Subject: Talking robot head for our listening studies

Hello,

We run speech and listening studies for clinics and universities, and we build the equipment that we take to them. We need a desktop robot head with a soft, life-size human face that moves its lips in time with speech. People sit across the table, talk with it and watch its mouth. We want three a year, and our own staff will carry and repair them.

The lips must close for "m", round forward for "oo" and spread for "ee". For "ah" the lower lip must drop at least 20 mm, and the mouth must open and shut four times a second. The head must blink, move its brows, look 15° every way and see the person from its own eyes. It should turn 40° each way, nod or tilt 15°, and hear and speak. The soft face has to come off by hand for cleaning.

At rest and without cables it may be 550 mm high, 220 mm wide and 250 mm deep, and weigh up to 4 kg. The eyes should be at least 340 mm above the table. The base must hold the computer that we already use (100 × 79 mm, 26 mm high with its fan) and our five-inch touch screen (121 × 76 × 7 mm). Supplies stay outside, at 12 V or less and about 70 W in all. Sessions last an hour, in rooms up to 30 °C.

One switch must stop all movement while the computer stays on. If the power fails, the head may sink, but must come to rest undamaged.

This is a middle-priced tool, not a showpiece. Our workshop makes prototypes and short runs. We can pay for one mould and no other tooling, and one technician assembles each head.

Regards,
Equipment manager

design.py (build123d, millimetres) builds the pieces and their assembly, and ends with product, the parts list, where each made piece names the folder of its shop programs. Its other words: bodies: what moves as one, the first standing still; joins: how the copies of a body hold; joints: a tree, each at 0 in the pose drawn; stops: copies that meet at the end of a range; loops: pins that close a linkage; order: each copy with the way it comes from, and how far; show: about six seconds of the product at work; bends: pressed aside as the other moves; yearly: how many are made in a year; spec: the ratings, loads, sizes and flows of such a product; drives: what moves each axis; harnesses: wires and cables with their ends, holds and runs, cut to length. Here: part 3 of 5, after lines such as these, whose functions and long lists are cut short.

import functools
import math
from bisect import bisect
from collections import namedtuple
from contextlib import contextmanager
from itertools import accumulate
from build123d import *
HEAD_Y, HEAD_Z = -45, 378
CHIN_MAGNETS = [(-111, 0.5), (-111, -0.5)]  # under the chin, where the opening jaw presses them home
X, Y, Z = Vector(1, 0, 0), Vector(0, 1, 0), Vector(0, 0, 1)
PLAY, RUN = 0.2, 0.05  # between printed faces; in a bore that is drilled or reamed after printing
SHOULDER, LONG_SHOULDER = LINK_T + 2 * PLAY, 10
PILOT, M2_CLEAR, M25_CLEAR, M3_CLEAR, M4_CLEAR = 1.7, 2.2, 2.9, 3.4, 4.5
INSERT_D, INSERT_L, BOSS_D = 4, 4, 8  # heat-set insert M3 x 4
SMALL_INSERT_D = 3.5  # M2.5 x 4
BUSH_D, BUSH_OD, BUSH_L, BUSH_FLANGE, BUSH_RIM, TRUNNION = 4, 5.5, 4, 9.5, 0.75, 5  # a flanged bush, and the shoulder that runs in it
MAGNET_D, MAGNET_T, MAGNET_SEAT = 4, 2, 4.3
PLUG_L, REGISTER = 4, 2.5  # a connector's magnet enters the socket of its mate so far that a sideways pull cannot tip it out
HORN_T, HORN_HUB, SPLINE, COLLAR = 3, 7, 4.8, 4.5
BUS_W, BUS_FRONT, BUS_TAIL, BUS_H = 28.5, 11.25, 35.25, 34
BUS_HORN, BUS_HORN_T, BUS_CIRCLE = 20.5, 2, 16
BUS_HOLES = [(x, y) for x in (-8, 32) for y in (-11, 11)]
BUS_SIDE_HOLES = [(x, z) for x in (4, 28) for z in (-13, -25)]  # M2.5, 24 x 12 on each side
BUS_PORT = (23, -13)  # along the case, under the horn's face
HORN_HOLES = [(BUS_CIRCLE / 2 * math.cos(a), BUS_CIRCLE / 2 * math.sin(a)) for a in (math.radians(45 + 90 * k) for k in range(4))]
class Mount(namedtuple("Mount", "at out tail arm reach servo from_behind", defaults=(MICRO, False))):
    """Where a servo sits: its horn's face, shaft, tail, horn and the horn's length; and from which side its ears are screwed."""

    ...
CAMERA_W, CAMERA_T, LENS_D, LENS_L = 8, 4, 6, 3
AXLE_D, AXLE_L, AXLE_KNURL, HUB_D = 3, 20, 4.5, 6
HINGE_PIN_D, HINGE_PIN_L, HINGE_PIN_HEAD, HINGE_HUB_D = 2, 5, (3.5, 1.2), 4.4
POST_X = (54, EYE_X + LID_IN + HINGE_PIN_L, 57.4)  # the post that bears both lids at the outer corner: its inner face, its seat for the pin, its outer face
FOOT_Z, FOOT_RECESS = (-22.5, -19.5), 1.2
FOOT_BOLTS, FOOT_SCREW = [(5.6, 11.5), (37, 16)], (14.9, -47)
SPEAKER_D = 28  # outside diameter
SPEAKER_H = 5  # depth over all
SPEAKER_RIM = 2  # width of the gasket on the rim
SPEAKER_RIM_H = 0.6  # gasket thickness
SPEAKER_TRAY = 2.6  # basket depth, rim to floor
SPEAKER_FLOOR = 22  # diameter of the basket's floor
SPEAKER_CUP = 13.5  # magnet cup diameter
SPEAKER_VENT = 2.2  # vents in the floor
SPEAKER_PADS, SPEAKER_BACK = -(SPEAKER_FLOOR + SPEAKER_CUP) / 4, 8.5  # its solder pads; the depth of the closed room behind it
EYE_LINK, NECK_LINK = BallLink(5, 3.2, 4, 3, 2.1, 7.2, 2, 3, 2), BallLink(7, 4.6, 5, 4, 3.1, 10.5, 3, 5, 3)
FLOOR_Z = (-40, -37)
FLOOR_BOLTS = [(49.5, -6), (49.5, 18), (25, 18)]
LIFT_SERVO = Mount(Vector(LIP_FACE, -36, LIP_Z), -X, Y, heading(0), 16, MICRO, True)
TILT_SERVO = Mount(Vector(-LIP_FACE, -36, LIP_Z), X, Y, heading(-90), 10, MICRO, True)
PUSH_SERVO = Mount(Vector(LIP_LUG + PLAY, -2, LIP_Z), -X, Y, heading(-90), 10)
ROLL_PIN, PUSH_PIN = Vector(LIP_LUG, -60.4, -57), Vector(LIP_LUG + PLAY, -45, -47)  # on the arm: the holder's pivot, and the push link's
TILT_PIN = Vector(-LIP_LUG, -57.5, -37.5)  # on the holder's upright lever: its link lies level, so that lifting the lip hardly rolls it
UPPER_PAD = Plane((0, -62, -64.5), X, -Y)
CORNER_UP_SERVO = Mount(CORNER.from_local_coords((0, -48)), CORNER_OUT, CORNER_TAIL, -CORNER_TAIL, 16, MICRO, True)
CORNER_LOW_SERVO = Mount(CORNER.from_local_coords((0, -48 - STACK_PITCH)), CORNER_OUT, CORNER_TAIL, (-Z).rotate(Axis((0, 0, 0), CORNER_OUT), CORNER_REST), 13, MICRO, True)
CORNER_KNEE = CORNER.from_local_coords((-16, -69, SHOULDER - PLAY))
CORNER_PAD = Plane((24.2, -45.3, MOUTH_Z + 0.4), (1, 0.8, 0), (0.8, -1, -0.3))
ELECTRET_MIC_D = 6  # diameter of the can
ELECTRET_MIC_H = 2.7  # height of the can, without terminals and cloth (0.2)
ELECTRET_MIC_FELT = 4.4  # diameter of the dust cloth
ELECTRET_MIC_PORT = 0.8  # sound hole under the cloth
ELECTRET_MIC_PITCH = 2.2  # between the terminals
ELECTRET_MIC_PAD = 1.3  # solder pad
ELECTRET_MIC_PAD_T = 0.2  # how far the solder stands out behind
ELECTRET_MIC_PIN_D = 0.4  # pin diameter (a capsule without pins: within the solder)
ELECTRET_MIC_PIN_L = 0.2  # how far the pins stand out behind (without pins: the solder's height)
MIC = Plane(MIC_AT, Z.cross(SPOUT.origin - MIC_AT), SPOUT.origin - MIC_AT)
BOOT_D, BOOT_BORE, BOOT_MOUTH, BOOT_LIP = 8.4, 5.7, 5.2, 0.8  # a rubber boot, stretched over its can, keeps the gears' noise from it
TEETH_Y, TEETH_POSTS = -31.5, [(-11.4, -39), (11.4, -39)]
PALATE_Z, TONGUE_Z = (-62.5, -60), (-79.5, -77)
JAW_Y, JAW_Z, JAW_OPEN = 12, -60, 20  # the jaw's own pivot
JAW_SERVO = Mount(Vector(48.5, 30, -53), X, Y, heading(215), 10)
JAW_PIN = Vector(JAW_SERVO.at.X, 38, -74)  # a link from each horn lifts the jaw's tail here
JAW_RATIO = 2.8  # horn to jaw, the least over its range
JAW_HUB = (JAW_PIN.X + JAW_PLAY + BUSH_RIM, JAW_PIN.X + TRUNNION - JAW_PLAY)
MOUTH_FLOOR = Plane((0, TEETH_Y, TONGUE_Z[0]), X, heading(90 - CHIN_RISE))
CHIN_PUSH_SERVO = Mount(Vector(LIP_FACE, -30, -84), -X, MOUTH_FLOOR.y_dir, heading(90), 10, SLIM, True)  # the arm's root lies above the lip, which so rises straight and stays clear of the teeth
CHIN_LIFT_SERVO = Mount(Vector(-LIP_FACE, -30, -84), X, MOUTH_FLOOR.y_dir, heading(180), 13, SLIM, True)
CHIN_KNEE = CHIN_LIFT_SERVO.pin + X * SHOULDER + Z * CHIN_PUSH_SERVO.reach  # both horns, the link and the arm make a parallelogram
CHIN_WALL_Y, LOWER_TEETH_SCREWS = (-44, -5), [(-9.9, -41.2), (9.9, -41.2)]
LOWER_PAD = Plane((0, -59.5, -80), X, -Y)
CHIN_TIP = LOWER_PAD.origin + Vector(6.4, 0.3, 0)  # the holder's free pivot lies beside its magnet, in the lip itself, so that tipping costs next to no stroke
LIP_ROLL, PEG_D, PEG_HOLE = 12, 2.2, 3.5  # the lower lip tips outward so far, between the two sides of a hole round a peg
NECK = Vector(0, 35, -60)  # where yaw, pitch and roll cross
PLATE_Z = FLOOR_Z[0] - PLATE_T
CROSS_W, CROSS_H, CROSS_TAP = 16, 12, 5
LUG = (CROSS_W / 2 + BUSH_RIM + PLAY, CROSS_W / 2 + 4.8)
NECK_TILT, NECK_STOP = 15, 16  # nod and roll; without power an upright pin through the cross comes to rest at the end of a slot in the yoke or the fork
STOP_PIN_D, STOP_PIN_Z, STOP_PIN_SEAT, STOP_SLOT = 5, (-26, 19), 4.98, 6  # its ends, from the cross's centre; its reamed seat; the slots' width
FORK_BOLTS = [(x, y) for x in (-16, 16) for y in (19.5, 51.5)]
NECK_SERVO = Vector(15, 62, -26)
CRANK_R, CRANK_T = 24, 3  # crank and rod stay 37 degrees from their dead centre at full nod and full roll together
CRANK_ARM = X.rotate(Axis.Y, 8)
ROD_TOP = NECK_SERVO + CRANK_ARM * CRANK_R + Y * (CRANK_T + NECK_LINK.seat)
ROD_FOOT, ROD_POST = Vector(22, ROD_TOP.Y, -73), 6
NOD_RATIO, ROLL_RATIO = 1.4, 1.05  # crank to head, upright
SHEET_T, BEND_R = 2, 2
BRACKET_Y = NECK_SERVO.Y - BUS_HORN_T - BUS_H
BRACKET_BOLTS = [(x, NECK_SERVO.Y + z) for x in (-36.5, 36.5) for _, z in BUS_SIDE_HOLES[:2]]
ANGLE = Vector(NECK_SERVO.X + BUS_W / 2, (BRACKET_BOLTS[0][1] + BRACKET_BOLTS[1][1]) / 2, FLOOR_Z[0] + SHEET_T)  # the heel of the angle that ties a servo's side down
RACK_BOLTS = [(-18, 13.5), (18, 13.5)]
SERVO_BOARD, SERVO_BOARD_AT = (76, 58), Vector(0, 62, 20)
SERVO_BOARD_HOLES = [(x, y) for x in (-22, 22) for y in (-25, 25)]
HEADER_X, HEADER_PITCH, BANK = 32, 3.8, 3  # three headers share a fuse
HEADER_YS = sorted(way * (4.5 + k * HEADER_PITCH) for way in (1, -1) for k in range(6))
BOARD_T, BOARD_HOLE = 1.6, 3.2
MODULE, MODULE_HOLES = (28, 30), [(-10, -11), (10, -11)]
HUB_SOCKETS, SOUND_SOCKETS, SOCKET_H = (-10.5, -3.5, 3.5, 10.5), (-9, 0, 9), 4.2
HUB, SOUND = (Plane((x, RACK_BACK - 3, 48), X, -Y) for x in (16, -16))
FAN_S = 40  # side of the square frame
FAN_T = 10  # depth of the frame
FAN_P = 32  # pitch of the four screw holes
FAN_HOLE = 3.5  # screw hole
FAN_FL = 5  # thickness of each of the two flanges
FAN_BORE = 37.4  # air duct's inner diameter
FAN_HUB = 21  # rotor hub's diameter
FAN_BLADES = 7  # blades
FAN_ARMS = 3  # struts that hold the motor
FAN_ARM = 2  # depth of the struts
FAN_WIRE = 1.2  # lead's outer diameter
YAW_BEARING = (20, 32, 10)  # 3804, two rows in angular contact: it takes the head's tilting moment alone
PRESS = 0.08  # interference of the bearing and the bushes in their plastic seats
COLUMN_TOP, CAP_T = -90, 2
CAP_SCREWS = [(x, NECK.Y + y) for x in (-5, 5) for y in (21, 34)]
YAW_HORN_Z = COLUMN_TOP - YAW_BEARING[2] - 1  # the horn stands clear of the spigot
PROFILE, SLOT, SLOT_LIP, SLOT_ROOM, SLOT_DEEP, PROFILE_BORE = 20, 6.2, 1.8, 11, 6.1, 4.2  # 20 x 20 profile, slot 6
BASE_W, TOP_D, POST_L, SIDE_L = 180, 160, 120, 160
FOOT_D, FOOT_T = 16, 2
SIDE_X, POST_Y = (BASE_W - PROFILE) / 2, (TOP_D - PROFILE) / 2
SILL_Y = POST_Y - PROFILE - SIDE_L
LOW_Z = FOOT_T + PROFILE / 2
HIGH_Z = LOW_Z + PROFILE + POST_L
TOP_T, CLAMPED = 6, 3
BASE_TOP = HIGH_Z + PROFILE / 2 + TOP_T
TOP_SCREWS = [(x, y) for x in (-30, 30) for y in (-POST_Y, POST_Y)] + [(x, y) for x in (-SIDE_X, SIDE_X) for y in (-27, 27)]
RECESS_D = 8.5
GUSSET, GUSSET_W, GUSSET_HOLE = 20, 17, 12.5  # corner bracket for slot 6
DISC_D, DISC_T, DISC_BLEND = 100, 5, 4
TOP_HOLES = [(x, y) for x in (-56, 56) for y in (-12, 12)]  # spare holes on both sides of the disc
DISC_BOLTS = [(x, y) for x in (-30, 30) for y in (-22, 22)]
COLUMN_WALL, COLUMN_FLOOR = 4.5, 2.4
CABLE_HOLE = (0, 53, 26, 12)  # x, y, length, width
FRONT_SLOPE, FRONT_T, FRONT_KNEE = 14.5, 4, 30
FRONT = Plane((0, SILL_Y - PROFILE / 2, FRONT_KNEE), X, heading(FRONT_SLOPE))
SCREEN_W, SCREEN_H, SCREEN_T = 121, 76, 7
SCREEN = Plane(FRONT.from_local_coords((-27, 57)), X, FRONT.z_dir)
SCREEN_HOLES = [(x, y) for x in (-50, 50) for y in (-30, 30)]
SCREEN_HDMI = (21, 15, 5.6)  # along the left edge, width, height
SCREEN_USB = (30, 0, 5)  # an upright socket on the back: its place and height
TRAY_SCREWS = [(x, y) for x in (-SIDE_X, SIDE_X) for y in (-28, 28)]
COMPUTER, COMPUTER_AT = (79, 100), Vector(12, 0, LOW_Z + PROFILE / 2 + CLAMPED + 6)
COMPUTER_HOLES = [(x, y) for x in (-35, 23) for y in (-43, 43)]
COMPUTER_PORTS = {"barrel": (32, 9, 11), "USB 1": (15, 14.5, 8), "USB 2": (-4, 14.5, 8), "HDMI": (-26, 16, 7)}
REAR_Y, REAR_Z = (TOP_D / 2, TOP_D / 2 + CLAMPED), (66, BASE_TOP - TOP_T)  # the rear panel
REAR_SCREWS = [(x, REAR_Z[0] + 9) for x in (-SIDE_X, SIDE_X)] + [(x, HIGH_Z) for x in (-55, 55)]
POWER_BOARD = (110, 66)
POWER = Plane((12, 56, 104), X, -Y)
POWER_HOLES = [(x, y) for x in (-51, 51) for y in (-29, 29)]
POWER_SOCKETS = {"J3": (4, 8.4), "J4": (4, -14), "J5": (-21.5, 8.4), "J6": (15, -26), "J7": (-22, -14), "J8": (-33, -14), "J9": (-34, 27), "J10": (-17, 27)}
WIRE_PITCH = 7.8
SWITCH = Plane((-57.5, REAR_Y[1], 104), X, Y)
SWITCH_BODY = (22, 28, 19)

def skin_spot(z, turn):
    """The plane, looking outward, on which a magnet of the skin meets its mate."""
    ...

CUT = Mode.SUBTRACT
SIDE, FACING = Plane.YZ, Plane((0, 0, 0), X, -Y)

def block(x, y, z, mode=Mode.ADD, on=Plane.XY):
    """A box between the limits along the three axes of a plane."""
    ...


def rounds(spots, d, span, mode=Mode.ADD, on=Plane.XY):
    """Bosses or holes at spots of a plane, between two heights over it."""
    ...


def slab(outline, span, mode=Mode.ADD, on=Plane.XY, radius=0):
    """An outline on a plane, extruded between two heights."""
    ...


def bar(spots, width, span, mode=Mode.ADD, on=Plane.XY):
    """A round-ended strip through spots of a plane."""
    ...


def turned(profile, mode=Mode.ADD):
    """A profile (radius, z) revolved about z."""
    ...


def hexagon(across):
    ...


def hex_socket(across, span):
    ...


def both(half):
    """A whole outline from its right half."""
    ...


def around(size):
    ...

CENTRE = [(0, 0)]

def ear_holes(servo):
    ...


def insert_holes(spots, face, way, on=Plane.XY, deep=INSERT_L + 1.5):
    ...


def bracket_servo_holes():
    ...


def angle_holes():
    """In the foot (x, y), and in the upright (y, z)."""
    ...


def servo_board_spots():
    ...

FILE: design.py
def make_base_top():
    x, y, length, width = CABLE_HOLE
    with BuildPart() as top:
        slab(both([(BASE_W / 2, -TOP_D / 2), (BASE_W / 2, TOP_D / 2)]), (0, TOP_T), radius=1)
        rounds(TOP_SCREWS, M4_CLEAR, (0, TOP_T), CUT)
        rounds(TOP_SCREWS, RECESS_D, (CLAMPED, TOP_T), CUT)
        rounds(DISC_BOLTS, INSERT_D, (0, TOP_T), CUT)
        rounds(TOP_HOLES, M3_CLEAR, (0, TOP_T), CUT)
        slab(both([(12, -18), (12, 24)]), (0, TOP_T), CUT, radius=5)
        bar([(x - (length - width) / 2, y), (x + (length - width) / 2, y)], width, (0, TOP_T), CUT)
    return top.part


def make_front_panel():
    front, back, sill = FRONT.origin.Y, -TOP_D / 2, LOW_Z + PROFILE / 2
    lean = math.tan(math.radians(FRONT_SLOPE))
    ledge = HIGH_Z - PROFILE / 2
    with BuildPart() as panel:
        with BuildSketch(SIDE) as section:
            Polygon((front, sill), (back, sill), (back, BASE_TOP), (front + lean * (BASE_TOP - FRONT_KNEE), BASE_TOP), (front, FRONT_KNEE), align=None)
            fillet(section.vertices().group_by(Axis.Y)[-1].sort_by(Axis.X)[0], 3)
        extrude(amount=BASE_W / 2, both=True)
        slab([(front + FRONT_T, sill + 3), (SILL_Y + 5, sill + 3), (SILL_Y + 5, sill), (back, sill), (back, ledge), (front + FRONT_T + lean * (ledge - FRONT_KNEE), ledge), (front + FRONT_T, FRONT_KNEE)],
             around(BASE_W - 6), CUT, SIDE)
        block((-60, 60), (SILL_Y - SLOT / 2 + PLAY, SILL_Y + SLOT / 2 - PLAY), (sill - 3, sill))  # tongue in the sill's slot
        for side in (1, -1):
            block((-57, 57), (side * 25, side * (SCREEN_H / 2 + 3)), (-SCREEN_T - CLAMPED, -FRONT_T + 1), on=SCREEN)
        block(around(SCREEN_W + 0.6), around(SCREEN_H + 0.6), (-SCREEN_T, 1), CUT, SCREEN)
        rounds(SCREEN_HOLES, M25_CLEAR, (-15, 0), CUT, SCREEN)
        at, width, high = SCREEN_HDMI
        block((-70, -SCREEN_W / 2 + 7.5), (at - width / 2 - 0.5, at + width / 2 + 0.5), (-SCREEN_T - high - 1.5, -SCREEN_T), CUT, SCREEN)
        block((-70, -SCREEN_W / 2 + 1), (at - width / 2 - 3.5, at + width / 2 + 3.5), (-SCREEN_T - high - 3.5, -SCREEN_T + 3.2), CUT, SCREEN)
        rounds([(0, HIGH_Z)], M4_CLEAR, (0, 130), CUT, FACING)
        rounds([(0, HIGH_Z)], RECESS_D, (TOP_D / 2 + CLAMPED, 130), CUT, FACING)
    return panel.part


def computer_spots():
    return [(COMPUTER_AT.X + x, COMPUTER_AT.Y + y) for x, y in COMPUTER_HOLES]


def make_computer_tray():
    high = COMPUTER_AT.Z - LOW_Z - PROFILE / 2
    with BuildPart() as tray:
        slab(both([(50, -52), (66, -36), (BASE_W / 2 - 2, -36), (BASE_W / 2 - 2, 36), (66, 36), (50, 52)]), (0, CLAMPED), radius=3)
        rounds(computer_spots(), BOSS_D, (CLAMPED, high))
        rounds(computer_spots(), SMALL_INSERT_D, (high - INSERT_L - 1.5, high), CUT)
        rounds(TRAY_SCREWS, M4_CLEAR, (0, CLAMPED), CUT)
        for x in range(-48, 49, 16):
            bar([(x, -24), (x, 24)], 8, (0, CLAMPED), CUT)  # vents
    return tray.part


def make_rear_panel():
    posts, plate = (POWER.origin.Y - REAR_Y[0], 0), (-REAR_Y[1], -REAR_Y[0])
    with BuildPart() as panel:
        slab(both([(BASE_W / 2, REAR_Z[0]), (BASE_W / 2, REAR_Z[1])]), plate, on=FACING, radius=3)
        rounds(POWER_HOLES, 10, (posts[0], -3), on=POWER)
        rounds(POWER_HOLES, BOSS_D, posts, on=POWER)
        for pair in (POWER_HOLES[::2], POWER_HOLES[1::2]):
            bar(pair, 2.4, (posts[0], -10), on=POWER)  # webs take the push of the supply plugs
        insert_holes(POWER_HOLES, 0, -1, POWER)
        rounds(REAR_SCREWS, M4_CLEAR, plate, CUT, FACING)
        block(around(SWITCH_BODY[0] + PLAY), around(SWITCH_BODY[1] + PLAY), (-CLAMPED, 0), CUT, SWITCH)
        for x in range(-28, 53, 10):
            bar([(x, 88), (x, 120)], 4, plate, CUT, FACING)  # vents
    return panel.part


def bare_board(size, holes, wire_holes=()):
    with BuildPart() as board:
        slab(both([(size[0] / 2, -size[1] / 2), (size[0] / 2, size[1] / 2)]), (0, BOARD_T))
        rounds(holes, BOARD_HOLE, (0, BOARD_T), CUT)
        if wire_holes:
            rounds(wire_holes, 2.15, (0, BOARD_T), CUT)
    return board.part


def make_power_board():
    return bare_board(POWER_BOARD, POWER_HOLES, [(POWER_SOCKETS[ref][0] + x, POWER_SOCKETS[ref][1]) for ref in ("J3", "J4") for x in around(WIRE_PITCH)])


def header_ref(side, row):
    """The servo board's headers: J1 to J12 on the left and J13 to J24 on the right, from the front."""
    return f"J{row + 1 + (side < 0) * len(HEADER_YS)}"


def bank_rail(ref):
    return "+5V_" + "ABCDEFGH"[(int(ref[1:]) - 1) // BANK]


def make_servo_board():
    return bare_board(SERVO_BOARD, SERVO_BOARD_HOLES)


# ---- Bought pieces
def servo_case(s):
    with BuildPart() as case:
        slab([(-s.front, -s.width / 2), (s.tail, -s.width / 2), (s.tail, s.width / 2), (-s.front, s.width / 2)], (-s.bottom, -s.top), radius=0.6)
        block((-s.front - s.ear, s.tail + s.ear), around(s.width), (-s.ear_under, -s.ear_top))
        if s.top > COLLAR:
            rounds(CENTRE, s.width - 0.6, (-s.top, -COLLAR))
            rounds([(6.6, 0)], 5.6, (-s.top, -COLLAR))
        rounds(ear_holes(s), M2_CLEAR, (-s.ear_under, -s.ear_top), CUT)
        rounds(CENTRE, SPLINE + 0.1, (-COLLAR - 5.1, 0), CUT)
    return case.part


def horn_holes(reach):
    return [r for r in (reach - 6, reach) if r > 6]


def servo_output(reach):
    """Splined shaft, horn and horn screw."""
    with BuildPart() as output:
        rounds(CENTRE, SPLINE, (-COLLAR - 5, -HORN_T))
        rounds(CENTRE, HORN_HUB, (-COLLAR + PLAY, 0))
        slab([(0, -HORN_HUB / 2 + 0.1), (reach, -2.6), (reach, 2.6), (0, HORN_HUB / 2 - 0.1)], (-HORN_T, 0))
        rounds([(reach, 0)], 5.3, (-HORN_T, 0))
        rounds([(r, 0) for r in horn_holes(reach)], 2, (-HORN_T, 0), CUT)  # M2
        turned([(1.9, 0), (2.3, 0), (2.3, -1), (1.9, -1)], CUT)
        hex_socket(1.5, (-1, 0))
    return output.part


def make_neck_servo():
    top = -BUS_HORN_T
    with BuildPart() as case:
        slab([(-BUS_FRONT, -BUS_W / 2), (BUS_TAIL, -BUS_W / 2), (BUS_TAIL, BUS_W / 2), (-BUS_FRONT, BUS_W / 2)], (top - BUS_H, top), radius=2.5)
        chamfer(case.edges().group_by(Axis.Z)[0], 0.6)
        rounds(CENTRE, BUS_HORN + 0.2, (top - 2.1, top), CUT)
        rounds(CENTRE, 8.1, (top - 10.1, top), CUT)
        rounds(BUS_HOLES, 2.5, (top - BUS_H, top - BUS_H + 5), CUT)
        for side in (1, -1):
            rounds(BUS_SIDE_HOLES, 2.5, (side * (BUS_W / 2 - 5), side * BUS_W / 2), CUT, FACING)
            block((BUS_PORT[0] - 2.1, BUS_PORT[0] + 2.1), (side * (BUS_W / 2 - 5), side * BUS_W), (BUS_PORT[1] - 5, BUS_PORT[1] + 5), CUT)
    return case.part

def make_neck_servo_horn():
    with BuildPart() as horn:
        rounds(CENTRE, BUS_HORN, (-BUS_HORN_T - 2, 0))
        rounds(CENTRE, 8, (-BUS_HORN_T - 10, -BUS_HORN_T))
        rounds(HORN_HOLES, 2, (-BUS_HORN_T - 2, 0), CUT)
    return horn.part


def ball_rod(kind, length):
    with BuildPart() as rod:
        rounds(CENTRE, kind.rod, (0, length), on=SIDE)
        for at, way in ((0, 1), (length, -1)):
            rounds([(at, 0)], kind.ring, around(kind.width))
            rounds(CENTRE, kind.shank, (at + way * (kind.ring / 2 - 0.2), at + way * 1.5 * kind.ring), on=SIDE)
            with Locations((at, 0, 0)):
                Sphere(kind.ball / 2 + 0.05, mode=CUT)
    return rod.part


def link_ball(kind):
    with BuildPart() as ball:
        Sphere(kind.ball / 2)
        rounds(CENTRE, kind.neck, (-kind.seat, kind.top))
        rounds(CENTRE, kind.neck + 1, (-kind.seat, 0.8 - kind.seat))
        rounds(CENTRE, kind.bore, (-10, 10), CUT)
    return ball.part


def screw(d, length, head, high, socket, domed=False):
    with BuildPart() as part:
        crown = [(head / 2, 0.2 * high), (0.43 * head, 0.6 * high), (0.27 * head, high)] if domed else [(head / 2, 0.9 * high), (0.46 * head, high)]
        turned([(0, -length), (0.38 * d, -length), (d / 2, 0.12 * d - length), (d / 2, 0), (head / 2, 0), *crown, (0, high)])
        hex_socket(socket, (0.4 * high, high))
    return part.part


def make_lock_nut():
    with BuildPart() as nut:
        slab(hexagon(5.5), (0, 2.4))
        turned([(0, 2.4), (2.6, 2.4), (2.6, 3.4), (2.2, 4), (0, 4)])
        rounds(CENTRE, 3, (0, 4), CUT)
    return nut.part


def tapping_screw(length, d=2):
    with BuildPart() as part:
        turned([(0, -length), (0.1 * d, -length), (d / 2, 0.8 * d - length), (d / 2, 0), (0.95 * d, 0), (0.95 * d, 0.475 * d), (0.65 * d, 0.825 * d), (0, 0.825 * d)])
        block(around(d), around(d / 4), (0.4 * d, d), CUT)
        block(around(d / 4), around(d), (0.4 * d, d), CUT)
    return part.part


def shoulder_screw(d, shoulder, thread, length, head, high):
    """The origin is where the shoulder seats."""
    with BuildPart() as part:
        turned([(0, -length), (0.38 * thread, -length), (thread / 2, 0.3 - length), (thread / 2, 0), (d / 2, 0), (d / 2, shoulder), (head / 2, shoulder), (head / 2, shoulder + high), (0, shoulder + high)])
        hex_socket(d / 2, (shoulder + 0.2, shoulder + high))
    return part.part


def pin(d, length):
    with BuildPart() as part:
        rounds(CENTRE, d, (0, length))
        chamfer(part.edges().filter_by(GeomType.CIRCLE), 0.2)
    return part.part


def make_eye_axle():
    """Its knurl grips the inner cheek, and stands out far enough for pliers."""
    with BuildPart() as axle:
        add(pin(AXLE_D, AXLE_L))
        rounds(CENTRE, AXLE_D + 0.14, (AXLE_L - AXLE_KNURL, AXLE_L - 0.2))  # the knurl at its mean diameter
    return axle.part


def make_lid_hinge_pin():
    """Its head is its stop, and the knurl under the head grips the post; the knurl at its mean diameter."""
    head, high = HINGE_PIN_HEAD
    with BuildPart() as part:
        turned([(0, -HINGE_PIN_L), (0.4 * HINGE_PIN_D, -HINGE_PIN_L), (HINGE_PIN_D / 2, 0.2 - HINGE_PIN_L), (HINGE_PIN_D / 2, 0), (head / 2, 0), (0.38 * head, 0.55 * high), (0.18 * head, 0.92 * high), (0, high)])
        rounds(CENTRE, HINGE_PIN_D + PRESS, (POST_X[0] - POST_X[1] + PLAY, 0))
    return part.part


def ring(bore, outside, span):
    with BuildPart() as part:
        rounds(CENTRE, outside, span)
        rounds(CENTRE, bore, span, CUT)
    return part.part


def make_bush():
    with BuildPart() as bush:
        rounds(CENTRE, BUSH_FLANGE, (0, BUSH_RIM))
        rounds(CENTRE, BUSH_OD + PRESS, (BUSH_RIM - BUSH_L, 0))
        rounds(CENTRE, BUSH_D + 0.06, (-10, 10), CUT)
    return bush.part


def make_foot():
    with BuildPart() as foot:
        turned([(0, 0), (FOOT_D / 2, 0), (FOOT_D / 2 - 0.5, -FOOT_T), (0, -FOOT_T)])
    return foot.part


def make_slot_nut():
    """Its origin lies on the profile's face; the slot runs along x."""
    with BuildPart() as nut:
        slab(both([(2.9, -0.8), (2.9, -SLOT_LIP), (5, -SLOT_LIP), (5, -3.4), (3.2, -5.2)]), around(8), on=SIDE)
        rounds(CENTRE, 4, (-10, 0), CUT)
    return nut.part


def make_corner_bracket():
    """Its legs lie along x and z."""
    with BuildPart() as bracket:
        slab([(0, 0), (GUSSET, 0), (GUSSET, CLAMPED), (CLAMPED, GUSSET), (0, GUSSET)], around(GUSSET_W), on=FACING)
        block((CLAMPED, GUSSET), around(GUSSET_W - 4), (CLAMPED, GUSSET), CUT)
        rounds([(GUSSET_HOLE, 0)], M4_CLEAR, (0, CLAMPED), CUT)
        rounds([(0, GUSSET_HOLE)], M4_CLEAR, (0, CLAMPED), CUT, SIDE)
    return bracket.part


def make_eye_camera():
    with BuildPart() as camera:
        block(around(CAMERA_W), around(CAMERA_W), (0, CAMERA_T))
        rounds(CENTRE, LENS_D, (CAMERA_T, CAMERA_T + LENS_L))
        rounds(CENTRE, 2.5, (CAMERA_T + LENS_L - 0.5, 10), CUT)
    return camera.part


def make_speaker_basket():
    a, b, g = SPEAKER_D / 2 - SPEAKER_RIM - 0.8, SPEAKER_FLOOR / 2, -SPEAKER_RIM_H
    with BuildPart() as basket:
        with BuildSketch(Plane.XZ):  # 0.5 mm sheet, pressed to a tray with a flat rim
            with BuildLine():
                Polyline((0, -SPEAKER_TRAY), (b, -SPEAKER_TRAY), (a, g), (SPEAKER_D / 2, g), (SPEAKER_D / 2, g - 0.5), (a + 0.5, g - 0.5), (b + 0.4, -SPEAKER_TRAY - 0.5), (0, -SPEAKER_TRAY - 0.5), close=True)
            make_face()
        revolve(axis=Axis.Z)
        with PolarLocations((SPEAKER_CUP + SPEAKER_FLOOR) / 4, 6):
            Cylinder(SPEAKER_VENT / 2, 100, mode=Mode.SUBTRACT)
        with Locations((0, 0, -SPEAKER_H)):
            Cylinder(SPEAKER_CUP / 2, SPEAKER_H - SPEAKER_TRAY, align=(Align.CENTER, Align.CENTER, Align.MIN))  # the magnet in its cup
        fillet(basket.edges().group_by(Axis.Z)[0], 0.5)
    return basket.part


def make_speaker_cone():
    a, g, c = SPEAKER_D / 2 - SPEAKER_RIM, -SPEAKER_RIM_H, SPEAKER_CUP * 0.36
    roll, low = 0.07 * SPEAKER_D, -SPEAKER_TRAY + 0.6
    with BuildPart() as cone:
        with BuildSketch(Plane.XZ):  # rim, roll, cone and dome: one curve drawn twice, 0.25 mm apart
            with BuildLine():
                for up in (0, 0.25):
                    Line((a - 0.02, g + up), (a - 0.8, g + up))
                    ThreePointArc((a - 0.8, g + up), (a - 0.8 - roll / 2, g + up + 0.1 * roll), (a - 0.8 - roll, g + up))
                    Line((a - 0.8 - roll, g + up), (c, low + up))
                    ThreePointArc((c, low + up), (c / 2, low + up + 0.19 * c), (0, low + up + 0.25 * c))
                Line((a - 0.02, g), (a - 0.02, g + 0.25))
                Line((0, low + 0.25 * c), (0, low + 0.25 * c + 0.25))
            make_face()
        revolve(axis=Axis.Z)
    return cone.part


def make_speaker_gasket():
    with BuildPart() as gasket:
        Cylinder(SPEAKER_D / 2, SPEAKER_RIM_H, align=(Align.CENTER, Align.CENTER, Align.MAX))
        Cylinder(SPEAKER_D / 2 - SPEAKER_RIM, SPEAKER_RIM_H, align=(Align.CENTER, Align.CENTER, Align.MAX), mode=Mode.SUBTRACT)
    return gasket.part


def make_speaker_terminals():
    wide = (SPEAKER_FLOOR - SPEAKER_CUP) / 2 - 0.6
    with BuildPart() as terminals:
        with Locations((0, SPEAKER_PADS, -SPEAKER_TRAY - 0.5)):
            Box(SPEAKER_CUP * 0.38, wide, 0.6, align=(Align.CENTER, Align.CENTER, Align.MAX))
        with Locations((-SPEAKER_CUP * 0.1, SPEAKER_PADS, -SPEAKER_TRAY - 1.1), (SPEAKER_CUP * 0.1, SPEAKER_PADS, -SPEAKER_TRAY - 1.1)):
            Cylinder(min(wide, SPEAKER_CUP * 0.2) * 0.4, 0.2, align=(Align.CENTER, Align.CENTER, Align.MAX))  # solder
    return terminals.part


def make_electret_mic_can():
    with BuildPart() as can:
        Cylinder(ELECTRET_MIC_D / 2, ELECTRET_MIC_H, align=(Align.CENTER, Align.CENTER, Align.MIN))
        fillet(can.edges().group_by(Axis.Z)[-1], 0.25)
        fillet(can.edges().group_by(Axis.Z)[0], 0.15)  # the edge is rolled over the board
        Cylinder(ELECTRET_MIC_D / 2 - 0.6, 0.2, align=(Align.CENTER, Align.CENTER, Align.MIN), mode=Mode.SUBTRACT)
        with Locations((0, 0, 0.2)):
            Cylinder(ELECTRET_MIC_D / 2 - 0.2, ELECTRET_MIC_H - 0.4, align=(Align.CENTER, Align.CENTER, Align.MIN), mode=Mode.SUBTRACT)
        with Locations((0, 0, ELECTRET_MIC_H)):
            Cylinder(ELECTRET_MIC_PORT / 2, 1, mode=Mode.SUBTRACT)
    return can.part


def make_electret_mic_cloth():
    with BuildPart() as cloth:
        with Locations((0, 0, ELECTRET_MIC_H)):
            Cylinder(ELECTRET_MIC_FELT / 2, 0.2, align=(Align.CENTER, Align.CENTER, Align.MIN))
    return cloth.part


def make_electret_mic_board():
    with BuildPart() as board:
        with Locations((0, 0, 0.2)):
            Cylinder(ELECTRET_MIC_D / 2 - 0.2, 0.4, align=(Align.CENTER, Align.CENTER, Align.MIN))
    return board.part


def make_electret_mic_terminals():
    with BuildPart() as terminals:
        with Locations((-ELECTRET_MIC_PITCH / 2, 0, 0.2), (ELECTRET_MIC_PITCH / 2, 0, 0.2)):
            Cylinder(ELECTRET_MIC_PAD / 2, ELECTRET_MIC_PAD_T + 0.2, align=(Align.CENTER, Align.CENTER, Align.MAX))
            Cylinder(ELECTRET_MIC_PIN_D / 2, ELECTRET_MIC_PIN_L + 0.2, align=(Align.CENTER, Align.CENTER, Align.MAX))
        with Locations((ELECTRET_MIC_PITCH / 2, 0, 0.2)):  # the track that joins ground to the can
            Box(ELECTRET_MIC_D / 2 - 0.6 - ELECTRET_MIC_PITCH / 2, ELECTRET_MIC_PAD / 2, 0.05, align=(Align.MIN, Align.CENTER, Align.MAX))
    return terminals.part


def make_microphone_boot():
    with BuildPart() as boot:
        rounds(CENTRE, BOOT_D, (-BOOT_LIP, ELECTRET_MIC_H + BOOT_LIP))
        rounds(CENTRE, BOOT_BORE, (-BOOT_LIP, ELECTRET_MIC_H), CUT)
        rounds(CENTRE, BOOT_MOUTH, (0, ELECTRET_MIC_H + BOOT_LIP), CUT)
    return boot.part


def make_fan_frame():
    with BuildPart() as frame:
        with BuildSketch(Plane.XY, Plane.XY.offset(FAN_T - FAN_FL)):
            RectangleRounded(FAN_S, FAN_S, (FAN_S - FAN_P) * 0.42)
        extrude(amount=FAN_FL)
        with Locations((0, 0, FAN_T / 2)):
            Cylinder(FAN_S / 2 - 0.2, FAN_T)
            Cylinder(FAN_BORE / 2, FAN_T, mode=Mode.SUBTRACT)
        with Locations((0, 0, FAN_ARM / 2)):
            Cylinder(FAN_HUB / 2, FAN_ARM)  # motor's base, with the circuit board inside
        reach = (FAN_BORE + 1 - FAN_HUB) / 2 + 1
        for k in range(FAN_ARMS):
            with Locations(Location((0, 0, 0), (0, 0, 360 / FAN_ARMS * k - 90)) * Location((FAN_HUB / 2 - 1 + reach / 2, 0, FAN_ARM / 2))):
                Box(reach, 2 * FAN_WIRE + 1.4, FAN_ARM)
        with Locations(*[(x, y, FAN_T / 2) for x in (-FAN_P / 2, FAN_P / 2) for y in (-FAN_P / 2, FAN_P / 2)]):
            Cylinder(FAN_HOLE / 2, FAN_T, mode=Mode.SUBTRACT)
        with Locations((0, -FAN_HUB / 2 + 1 - FAN_S / 2, FAN_WIRE / 2)):
            Box(2 * FAN_WIRE + 0.1, FAN_S, FAN_WIRE + 0.1, mode=Mode.SUBTRACT)  # the leads' channel, out through the flange
    return frame.part


def make_fan_rotor():
    low, high = FAN_ARM + 0.4, FAN_T - 0.5
    tall, tip = high - low - 0.8, FAN_BORE / 2 - 0.012 * FAN_S - 0.1
    with BuildPart() as blade:
        for r, lean in ((FAN_HUB / 2 - 0.6, 48), (tip + 2, 28)):
            c, s = math.cos(math.radians(lean)), math.sin(math.radians(lean))
            half = tall / s / 2 * 0.94
            with BuildSketch(Plane((r, 0, (low + high) / 2), (0, c, s), (1, 0, 0))):
                with BuildLine():
                    ThreePointArc((-half, 0), (0, half * 0.14 + 0.5 + FAN_S / 150), (half, 0))
                    ThreePointArc((half, 0), (0, half * 0.14), (-half, 0))
                make_face()
        loft()
        with Locations((0, 0, (low + high) / 2)):
            Cylinder(tip, high - low, mode=Mode.INTERSECT)
    with BuildPart() as rotor:
        with Locations((0, 0, (low + high) / 2)):
            Cylinder(FAN_HUB / 2, high - low)
        fillet(rotor.edges().group_by(Axis.Z)[-1], FAN_HUB * 0.04)
        for k in range(FAN_BLADES):
            add(blade.part.rotate(Axis.Z, 360 / FAN_BLADES * k))
    return rotor.part


def module(sockets):
    """A small bought board with upright sockets along its top."""
    with BuildPart() as board:
        block(around(MODULE[0]), around(MODULE[1]), (0, BOARD_T))
        block(around(7), (-9, -2), (BOARD_T, BOARD_T + 1.2))
        for x in sockets:
            block((x - 3, x + 3), (MODULE[1] / 2 - 4, MODULE[1] / 2 - 1), (BOARD_T, BOARD_T + SOCKET_H))  # JST SH
        rounds(MODULE_HOLES, M2_CLEAR, (0, BOARD_T), CUT)
    return board.part


def make_screen():
    with BuildPart() as screen:
        slab(both([(SCREEN_W / 2, -SCREEN_H / 2), (SCREEN_W / 2, SCREEN_H / 2)]), (-SCREEN_T, 0), radius=1)
        block(around(108), around(65), (-0.2, 0), CUT)  # the active area of a five-inch panel
        rounds(SCREEN_HOLES, 2.5, (-SCREEN_T, -SCREEN_T + 4), CUT)
        at, width, high = SCREEN_HDMI
        block((-SCREEN_W / 2, -SCREEN_W / 2 + 7), (at - width / 2, at + width / 2), (-SCREEN_T - high, -SCREEN_T))
        x, y, high = SCREEN_USB
        block((x - 4, x + 4), (y - 1.5, y + 1.5), (-SCREEN_T - high, -SCREEN_T))
    return screen.part


def make_computer():
    half = COMPUTER[0] / 2
    with BuildPart() as kit:
        slab(both([(half, -COMPUTER[1] / 2), (half, COMPUTER[1] / 2)]), (0, BOARD_T), radius=3)
        block((-30, 15), (-35, 35), (BOARD_T, 9))  # the module, under its finned sink and fan
        block((-28, 12), (-29, 29), (9, 26))
        for y in range(-26, 27, 4):
            block((-28, 12), (y - 1.2, y + 1.2), (12, 20), CUT)
        rounds([(-8, 0)], 35, (19, 26), CUT)
        rounds([(-8, 0)], 16, (12, 25))
        for at, width, high in COMPUTER_PORTS.values():
            block((half - 13, half + 1), (at - width / 2, at + width / 2), (BOARD_T, BOARD_T + high))
        block((-30, 18), (44, 49), (BOARD_T, BOARD_T + 2.5))  # 40-pin header
        rounds(COMPUTER_HOLES, 2.75, (0, BOARD_T), CUT)
    return kit.part


SWITCH_POLES = [[(x, y) for y in (-6, 6)] for x in (-5.5, 5.5)]  # side by side; each closes its own two tabs


def make_servo_switch():
    wide, high, deep = SWITCH_BODY
    with BuildPart() as switch:
        block(around(wide), around(high), (-deep, 0))
        slab(both([(wide / 2 + 1.5, -high / 2 - 1.5), (wide / 2 + 1.5, high / 2 + 1.5)]), (0, 2), radius=1)
        slab([(-11, 2), (11, 2), (11, 7), (0, 4), (-11, 3)], around(wide - 4), on=SIDE)
        for side in (1, -1):
            slab([(side * high / 2, -CLAMPED), (side * (high / 2 + 0.6), -CLAMPED), (side * high / 2, -9)], around(10), on=SIDE)
        for x, y in SWITCH_POLES[0] + SWITCH_POLES[1]:
            block((x - 3.15, x + 3.15), (y - 0.4, y + 0.4), (-deep - 8, -deep))
    return switch.part


def flip(thing, side):
    """A point, plane or servo mount of the left side, on either side."""
    if isinstance(thing, Mount):
        return Mount(*(flip(v, side) for v in thing[:4]), *thing[4:])
    if isinstance(thing, Plane):
        return Plane(flip(thing.origin, side), flip(thing.x_dir, side), flip(thing.z_dir, side))
    return Vector(side * thing.X, thing.Y, thing.Z)


# ---- The assembly: each copy's place and body, the joints, and the steps in their order
PLACES, BODIES, JOINS, JOINTS, LOOPS, DRIVES, ORDER = {}, {"base": []}, [], [], [], [], []
SERVOS, SKIN_PADS = {}, []
HEAD_AT = Vector(0, HEAD_Y, HEAD_Z)
SIDES = {1: "left", -1: "right"}
MICRO_TORQUE, MICRO_SPEED, SLIM_TORQUE, SLIM_SPEED, BUS_TORQUE, BUS_SPEED = 0.3, 600, 0.2, 600, 1.9, 420  # at stall, N m; without load, degrees a second
STEADY = 1 / 3  # the share of its stall torque that a servo gives without end
open_steps, datum = [ORDER], [Vector()]


def xyz(vector):
    return [round(v, 7) for v in Vector(vector)]


def spot(point):
    """A point of the part of the robot in hand, in the product's frame."""
    return xyz(Vector(point) + datum[-1])


def place(piece, at, body):
    PLACES.setdefault(piece, []).append(Pos(datum[-1]) * (at.location if isinstance(at, Plane) else Pos(at)))
    BODIES.setdefault(body, []).append(name := f"{piece}-{len(PLACES[piece])}")
    return name


def step(names, way=None, travel=20):
    how = {} if way is None else {"path": [xyz(move) for move in way]} if isinstance(way, list) else {"from": xyz(way), "travel": travel}
    open_steps[-1].append({"put": names, **how})
    return names


def put(piece, at, body, way=None, travel=20):
    return step([place(piece, at, body)], way, travel)[0]


def drive_in(piece, spots, height, body, on=Plane.XY, way=1, travel=14, brought=None):
    """Screws or inserts at spots of a plane, from above it or from below; under an overhang they are brought from the side."""
    out = on.z_dir * way
    return step([place(piece, Plane(on.from_local_coords((u, v, height)), on.x_dir, out), body) for u, v in spots], out if brought is None else [out * travel, brought], travel)


def inserts(host, spots, height, body, on=Plane.XY, way=1, size="M3"):
    # knurled inserts are melted in with an iron
    JOINS.extend([name, host, "press"] for name in drive_in(f"Heat-set insert {size}", spots, height, body, on, way, 6))


def magnet(host, pad, body, thick=MAGNET_T):
    JOINS.append([name := put(f"Magnet {MAGNET_D}x{thick}", pad.offset(-thick), body, pad.z_dir, 6), host, "glue"])
    return name


@contextmanager
def aside(name, way, travel=40):
    """What is built inside goes in as one group."""
    open_steps.append([])
    yield
    steps = open_steps.pop()
    open_steps[-1].append({"group": name, "steps": steps})
    step(["@" + name], way, travel)


def hinge(name, on, at, axis, limits=None, moves=None, **more):
    JOINTS.append({"name": name, "type": "hinge", "on": on, "moves": moves or name, "at": spot(at), "axis": xyz(axis), **({"range": list(limits)} if limits else {}), **more})
    return moves or name


def closes(a, b, at, axis, **more):
    LOOPS.append({"between": [a, b], "at": spot(at), "axis": xyz(axis), **more})


def driven(joint, unit, torque, speed, ratio=1, **more):
    DRIVES.append({"joint": joint, "by": unit, "rated": round(STEADY * torque * ratio, 2), "peak": round(torque * ratio, 2), "speed": round(speed / ratio), **more})


def small_servo(job, mount, on="head", limits=None, way=None, screwed=True):
    """A face or chin servo with its horn, which is a body on a hinge of its own."""
    s = mount.servo
    horn = hinge(f"{job} horn", on, mount.at, mount.out * math.copysign(1, mount.out.X or 1), limits)
    unit = [place(s.name, mount.plane, on), place(f"{s.name} horn {mount.reach}", Plane(mount.at, mount.arm, mount.out), horn)]
    step(unit, None if not open_steps[-1] else way or mount.out, 30 if way else 20)
    if screwed:
        ear_screws(mount, on)
    SERVOS[job] = unit[0], mount
    return unit


def ear_screws(mount, on):
    s = mount.servo
    drive_in("Tapping screw 2x6.5", ear_holes(s), -(s.ear_under if mount.from_behind else s.ear_top), on, mount.plane, -1 if mount.from_behind else 1, 8)


def pivot(at, out, body):
    return put("Horn pivot screw" if body.endswith("horn") else "Pivot screw", Plane(at, z_dir=out), body, out, 7)


def flat_link(piece, job, mount, to, body):
    """A link from a servo's horn to a pin of another body, with the pivot screw at the horn."""
    run = to - mount.pin
    name = put(piece, Plane(mount.pin + mount.out * SHOULDER / 2, run - mount.out * run.dot(mount.out), mount.out), f"{job} link", mount.out, 4)
    hinge(f"{job} link", f"{job} horn", mount.pin, mount.out)
    closes(f"{job} link", body, to, mount.out)
    pivot(mount.pin, mount.out, f"{job} horn")
    return name


def ball_link(piece, rod, ends, way):
    """A rod between two balls, each given as (centre, the way its screw comes from, body)."""
    (a, a_out, a_body), (b, b_out, b_body) = ends
    step([place(piece, Plane(a, b - a, a_out), rod), *(place(piece + " ball", Plane(at, z_dir=out), body) for at, out, body in ends)], way, 14)
    JOINTS.append({"name": rod, "type": "ball", "on": a_body, "moves": rod, "at": spot(a), "axis": xyz(a_out)})
    closes(rod, b_body, b, b_out, type="ball")


def build_base():
    sill, ledge, inner = LOW_Z + PROFILE / 2, HIGH_Z - PROFILE / 2, POST_Y - PROFILE / 2
    rails = [("Cross rail", Plane((0, y, LOW_Z), Y, X)) for y in (POST_Y, SILL_Y)]
    rails[1:1] = [("Side rail", Plane((x, (POST_Y + SILL_Y) / 2, LOW_Z), X, Y)) for x in (-SIDE_X, SIDE_X)]
    rails += [("Short rail", Plane((x, y, (LOW_Z + HIGH_Z) / 2), X, Z)) for x in (-SIDE_X, SIDE_X) for y in (-POST_Y, POST_Y)]
    rails += [("Cross rail", Plane((0, y, HIGH_Z), Y, X)) for y in (-POST_Y, POST_Y)] + [("Short rail", Plane((x, 0, HIGH_Z), X, Y)) for x in (-SIDE_X, SIDE_X)]
    corners = [Plane((x, end * inner, z), -Y * end, up) for x in (-SIDE_X, SIDE_X) for end in (1, -1) for z, up in ((sill, Z), (ledge, -Z))]
    corners += [Plane((side * (SIDE_X - PROFILE / 2), y, LOW_Z), -X * side, Y * way) for side in (1, -1) for y, way in ((inner, -1), (SILL_Y + PROFILE / 2, 1))]
    corners += [Plane((side * (SIDE_X - PROFILE / 2), -POST_Y, ledge), -X * side, -Z) for side in (1, -1)]
    faces = [(c.origin + along * GUSSET_HOLE, out) for c in corners for along, out in ((c.x_dir, c.z_dir), (c.z_dir, c.x_dir))]
    nuts = faces + [(Vector(x, y, BASE_TOP - TOP_T), Z) for x, y in TOP_SCREWS] + [(Vector(x, y, sill), Z) for x, y in TRAY_SCREWS]
    nuts += [(Vector(x, REAR_Y[0], z), Y) for x, z in REAR_SCREWS] + [(Vector(0, -TOP_D / 2, HIGH_Z), -Y)]
    for number, (piece, rail) in enumerate(rails, 1):
        with aside(f"rail {number} with its nuts", Z if number > 1 else None):
            put(piece, rail, "base")
            own = [(at, out) for at, out in nuts if (at - out * PROFILE / 2 - rail.origin).cross(rail.z_dir).length < 0.01]
            step([place("Slot nut", Plane(at, rail.z_dir, out), "base") for at, out in own], rail.z_dir, BASE_W)
    for number, corner in enumerate(corners):
        outward = -Z if corner.origin.Z == LOW_Z else -Y if corner.origin.Y == -POST_Y else X * math.copysign(1, corner.origin.X)
        put("Corner bracket", corner, "base", (corner.x_dir + corner.z_dir).normalized())
        for at, out in faces[2 * number:2 * number + 2]:
            put("Frame screw", Plane(at + out * CLAMPED, z_dir=out), "base", [out * 10, (corner.x_dir + corner.z_dir) * 15, outward * 60])
    feet = step([place("Foot", Vector(x, y, FOOT_T), "base") for y in (POST_Y, SILL_Y) for x in (-SIDE_X, SIDE_X)], -Z, 5)
    JOINS.extend([foot, f"Cross rail-{k // 2 + 1}", "glue"] for k, foot in enumerate(feet))
    with aside("computer on its tray", [Z * 25, X * BASE_W]):
        inserts(put("Computer tray", Z * sill, "base"), computer_spots(), COMPUTER_AT.Z, "base", size="M2.5")
        put("Computer", COMPUTER_AT, "base", Z)
        drive_in("Screw M2.5x6", computer_spots(), COMPUTER_AT.Z + BOARD_T, "base")
    for side in SIDES:
        drive_in("Frame screw", [(x, y) for x, y in TRAY_SCREWS if x * side > 0], sill + CLAMPED, "base", brought=X * side * 40)
    with aside("rear panel", Y, 60):
        inserts(panel := put("Rear panel", Vector(), "base"), POWER_HOLES, 0, "base", POWER)
        put("Power board", POWER, "base", -Y)
        drive_in("Screw M3x6", POWER_HOLES, BOARD_T, "base", POWER)
        JOINS.append([put("Servo power switch", SWITCH, "base", Y, 35), panel, "snap"])
    drive_in("Frame screw", REAR_SCREWS, -REAR_Y[1], "base", FACING, -1)
    with aside("front with its screen", [Z * 4, -Y * 60]):
        put("Front panel", Vector(), "base")
        put("Screen", SCREEN, "base", SCREEN.z_dir)
        drive_in("Screw M2.5x6", SCREEN_HOLES, -SCREEN_T - CLAMPED, "base", SCREEN, -1)
    drive_in("Frame screw", [(0, HIGH_Z)], TOP_D / 2 + CLAMPED, "base", FACING, travel=20)
    inserts(put("Base top", Z * (BASE_TOP - TOP_T), "base", Z), DISC_BOLTS, BASE_TOP, "base")
    drive_in("Frame screw", TOP_SCREWS, BASE_TOP - TOP_T + CLAMPED, "base")


def bushes(host, axis, body):
    for way in (axis, -axis):
        JOINS.append([put("Neck bush", Plane(NECK + way * LUG[0], z_dir=-way), body, -way, 5), host, "press"])


def trunnions(axis):
    for way in (axis, -axis):
        put("Trunnion screw", Plane(NECK + way * CROSS_W / 2, z_dir=way), "neck cross", way, 13)


def build_neck():
    horn = Plane((0, NECK.Y, YAW_HORN_Z), Y, Z)
    with aside("column", Z):
        column = put("Column", Z * BASE_TOP - HEAD_AT, "base")
        inserts(column, CAP_SCREWS, COLUMN_TOP, "base")
        yaw = step([place("Neck servo", horn, "base"), place("Neck servo horn", horn, "neck yoke")], Y, 55)
        with aside("yoke", Z):  # the bearing is pressed on by its inner ring, and into the column by the cap on its outer ring
            yoke = put("Neck yoke", Vector(), hinge("neck yaw", "base", NECK, Z, (-45, 45), "neck yoke"))
            bushes(yoke, X, "neck yoke")
            put("Column cap", Vector(0, -HEAD_Y, COLUMN_TOP), "base", -Z)
            seat = Vector(0, NECK.Y, COLUMN_TOP - YAW_BEARING[2])
            outer, inner = step([place("Yaw bearing outer ring", seat, "base"), place("Yaw bearing inner ring", seat, "neck yoke")], -Z)
        drive_in("Screw M3x6", CAP_SCREWS, COLUMN_TOP + CAP_T, "base", travel=45)
        drive_in("Yaw drive screw", HORN_HOLES, 0, "neck yoke", horn, travel=55)
        drive_in("Screw M2.5x6", BUS_HOLES, -BUS_HORN_T - BUS_H - COLUMN_FLOOR, "base", horn, -1, 85)  # last, where the servo has found its place
    drive_in("Screw M3x10", [(x, y - HEAD_Y) for x, y in DISC_BOLTS], BASE_TOP + DISC_T - HEAD_Z, "base")
    JOINS.extend([[outer, column, "press"], [inner, yoke, "press"]])
    with aside("cross with its stop pin", Z):
        cross = put("Neck cross", NECK, hinge("neck pitch", "neck yoke", NECK, X, (-NECK_TILT, NECK_TILT), "neck cross"))
        JOINS.append([put("Neck stop pin", NECK + Z * STOP_PIN_Z[0], "neck cross", Z, 35), cross, "press"])
    trunnions(X)
    hinge("neck roll", "neck cross", NECK, Y, (-NECK_TILT, NECK_TILT), "head")
    hinge("jaw", "head", (0, JAW_Y, JAW_Z), X, (0, JAW_OPEN))
    with aside("head plate", Z):
        put("Head plate", Z * PLATE_Z, "head")
        bushes(fork := put("Neck fork", Vector(), "head", -Z), Y, "head")
        drive_in("Screw M3x6", FORK_BOLTS, PLATE_Z - CLAMPED, "head", way=-1)
        for side in SIDES:
            inserts(fork, [(JAW_Y, JAW_Z)], side * JAW_PIN.X, "head", SIDE, side)
            driven("jaw", small_servo(f"{SIDES[side]} jaw", flip(JAW_SERVO, side), way=-Z), MICRO_TORQUE, MICRO_SPEED, JAW_RATIO)
    trunnions(Y)
    tilt = []
    with aside("neck servos", Z):
        put("Neck servo bracket", Vector(), "head")
        for side in SIDES:
            crank = hinge(f"{SIDES[side]} neck crank", "head", flip(NECK_SERVO, side), Y)
            face, arm = Plane(flip(NECK_SERVO, side), Z, Y), Plane(flip(NECK_SERVO, side), flip(CRANK_ARM, side), Y)
            tilt.append(step([place("Neck servo", face, "head"), place("Neck servo horn", arm, crank)], Y))
            put("Neck crank", arm, crank, Y)
            drive_in("Screw M2x6 with thread lock", HORN_HOLES, CRANK_T, crank, arm)
        drive_in("Screw M2.5x6", bracket_servo_holes(), SHEET_T - BRACKET_Y, "head", FACING)
    step([place("Neck servo angle", Plane(flip(ANGLE, side), X * side, Z), "head") for side in SIDES], Z, 50)
    drive_in("Screw M3x8", BRACKET_BOLTS, ANGLE.Z + SHEET_T, "head")
    for side in SIDES:
        drive_in("Screw M2.5x6", [(ANGLE.Y + y, ANGLE.Z + z) for y, z in angle_holes()[1]], side * (ANGLE.X + SHEET_T), "head", SIDE, side)
        ends = [(flip(ROD_TOP, side), Y, f"{SIDES[side]} neck crank"), (flip(ROD_FOOT, side), Y, "neck yoke")]
        ball_link("Neck rod", f"{SIDES[side]} neck rod", ends, Y)
        for piece, (at, out, body) in zip(("Screw M3x12 with thread lock", "Screw M3x20"), ends):
            put(piece, Plane(at + out * NECK_LINK.top, z_dir=out), body, out, 22)
        put("Lock nut", Plane(flip(ROD_FOOT, side) - Y * (NECK_LINK.seat + ROD_POST), X, -Y), "neck yoke", -Y, 8)
    with aside("board rack", [Z * 3, Y * 70]):
        rack = put("Board rack", Vector(), "head")
        inserts(rack, servo_board_spots(), SERVO_BOARD_AT.Z, "head")
        inserts(rack, RACK_BOLTS, -BRACKET_Y, "head", FACING)
        put("Servo board", SERVO_BOARD_AT, "head", [Z * 2, -Y * 4, Z * 40])
        drive_in("Screw M3x6", servo_board_spots(), SERVO_BOARD_AT.Z + BOARD_T, "head")
        for piece, at in (("USB hub", HUB), ("Sound module", SOUND)):
            put(piece, at, "head", -Y)
            drive_in("Tapping screw 2x6.5", MODULE_HOLES, BOARD_T, "head", at)
    drive_in("Screw M3x6", RACK_BOLTS, SHEET_T - BRACKET_Y, "head", FACING)
    driven("neck yaw", yaw, BUS_TORQUE, BUS_SPEED)
    # Both tilt servos nod when they turn together and roll when they turn against each other; each axis is listed with one
    driven("neck pitch", tilt[0], BUS_TORQUE, BUS_SPEED, NOD_RATIO, **{"with": "neck roll"})
    driven("neck roll", tilt[1], BUS_TORQUE, BUS_SPEED, ROLL_RATIO, **{"with": "neck pitch"})


def skin_pad(holder, pad, body, connector, magnets=(MAGNET_T, PLUG_L)):
    """The magnet in a holder, which takes one of the skin's connectors; magnets gives its thickness and its mate's."""
    SKIN_PADS.append((magnet(holder, pad, body, magnets[0]), pad, body, connector, magnets[1]))


def skin_magnets(shell, spots, body):
    for at in spots:
        skin_pad(shell, skin_spot(*at), body, "Skull connector")


def build_corner(side):
    name = f"{SIDES[side]} corner"
    up, low, knee = flip(CORNER_UP_SERVO, side), flip(CORNER_LOW_SERVO, side), flip(CORNER_KNEE, side)
    for job, mount, limits in ((f"{name} lift", up, (-17, 14)), (f"{name} draw", low, (-25, 30))):
        driven(f"{job} horn", small_servo(job, mount, limits=limits, way=-Z), MICRO_TORQUE, MICRO_SPEED)
    flat_link("Corner link", f"{name} draw", low, knee, f"{name} holder")
    holder = put(f"{name} holder".capitalize(), Vector(), hinge(f"{name} holder", f"{name} lift horn", up.pin, up.out), up.out, 8)
    pivot(up.pin, up.out, f"{name} lift horn")
    pivot(knee, up.out, f"{name} draw link")
    skin_pad(holder, flip(CORNER_PAD, side), f"{name} holder", "Corner connector")

def build_mouth():
    for side in SIDES:
        with aside(f"{SIDES[side]} half of the mouth", [-Y * 30, X * side * 70]):
            frame = put(f"{SIDES[side]} mouth frame".capitalize(), Vector(), "head")
            inserts(frame, [(side * x, y) for x, y in FOOT_BOLTS], FOOT_Z[0], "head")
            build_corner(side)
            if side > 0:
                driven("upper lip lift horn", small_servo("upper lip lift", LIFT_SERVO, limits=(-18, 11), way=Z), MICRO_TORQUE, MICRO_SPEED)
                driven("upper lip push horn", small_servo("upper lip push", PUSH_SERVO, limits=(-16, 4), way=Z), MICRO_TORQUE, MICRO_SPEED)
                put("Upper lip arm", Vector(), hinge("upper lip arm", "upper lip lift horn", LIFT_SERVO.pin, X), -X, 5)
                pivot(LIFT_SERVO.pin, -X, "upper lip lift horn")
                flat_link("Lip push link", "upper lip push", PUSH_SERVO, PUSH_PIN, "upper lip arm")
                pivot(PUSH_PIN, -X, "upper lip arm")
            else:
                driven("upper lip tilt horn", small_servo("upper lip tilt", TILT_SERVO, limits=(-4, 40), way=Z), MICRO_TORQUE, MICRO_SPEED)
                flat_link("Lip tilt link", "upper lip tilt", TILT_SERVO, TILT_PIN, "upper lip holder")
                with aside("microphone in its boot", -MIC.z_dir, 7):
                    boot = put("Microphone boot", back := MIC.offset(-ELECTRET_MIC_H), "head")
                    capsule = step([place(f"Microphone {part}", back, "head") for part in ("can", "cloth", "board", "terminals")], -MIC.z_dir, 8)
                JOINS.extend([[capsule[0], boot, "press"], [boot, frame, "press"]])
        drive_in("Screw M3x6", [(side * x, y) for x, y in FLOOR_BOLTS], FLOOR_Z[1], "head")
    holder = put("Upper lip holder", Vector(), hinge("upper lip holder", "upper lip arm", ROLL_PIN, X), -Y)
    pivot(ROLL_PIN, X, "upper lip holder")
    pivot(TILT_PIN, -X, "upper lip holder")
    skin_pad(holder, UPPER_PAD, "upper lip holder", "Lip connector")
    put("Upper teeth", Vector(), "head", -Z)
    drive_in("Tapping screw 2x6.5", TEETH_POSTS, PALATE_Z[0], "head", way=-1, travel=20, brought=-Y * 60)
    with aside("jaw", [-Z * 30, -Y * 70]):
        chin = put("Chin shell", Vector(), "jaw")
        for side in SIDES:
            JOINS.append([put("Jaw bush", Plane((side * JAW_HUB[0], JAW_Y, JAW_Z), z_dir=-X * side), "jaw", -X * side, 5), chin, "press"])
        with aside("lower lip linkage", MOUTH_FLOOR.z_dir):
            driven("lower lip push horn", small_servo("lower lip push", CHIN_PUSH_SERVO, "jaw", limits=(-8, 20), screwed=False), SLIM_TORQUE, SLIM_SPEED)
            put("Lower lip arm", Vector(), hinge("lower lip arm", "lower lip push horn", CHIN_PUSH_SERVO.pin, X), -X, 5)
            pivot(CHIN_PUSH_SERVO.pin, -X, "lower lip push horn")
            with aside("lower lip lift servo", -X, 10):
                driven("lower lip lift horn", small_servo("lower lip lift", CHIN_LIFT_SERVO, "jaw", limits=(-10, 13), screwed=False), SLIM_TORQUE, SLIM_SPEED)
                flat_link("Lower lip link", "lower lip lift", CHIN_LIFT_SERVO, CHIN_KNEE, "lower lip arm")
            pivot(CHIN_KNEE, -X, "lower lip arm")
            holder = put("Lower lip holder", Vector(), hinge("lower lip holder", "lower lip arm", CHIN_TIP, X, (0, LIP_ROLL), holds_by="load"), -X, 12)  # the load is the skin's pull, which turns it from stop to stop
            pivot(CHIN_TIP, X, "lower lip holder")
            skin_pad(holder, LOWER_PAD, "lower lip holder", "Lip connector")
        for mount in (CHIN_PUSH_SERVO, CHIN_LIFT_SERVO):
            ear_screws(mount, "jaw")
        skin_magnets(chin, CHIN_MAGNETS, "jaw")
        put("Lower teeth", Vector(), "jaw", Z)
        drive_in("Tapping screw 2x6.5", LOWER_TEETH_SCREWS, TONGUE_Z[1], "jaw")
    for side in SIDES:
        put("Trunnion screw", Plane((side * JAW_PIN.X, JAW_Y, JAW_Z), z_dir=X * side), "head", X * side, 13)
        flat_link("Jaw link", f"{SIDES[side]} jaw", flip(JAW_SERVO, side), flip(JAW_PIN, side), "jaw")
        pivot(flip(JAW_PIN, side), X * side, "jaw")
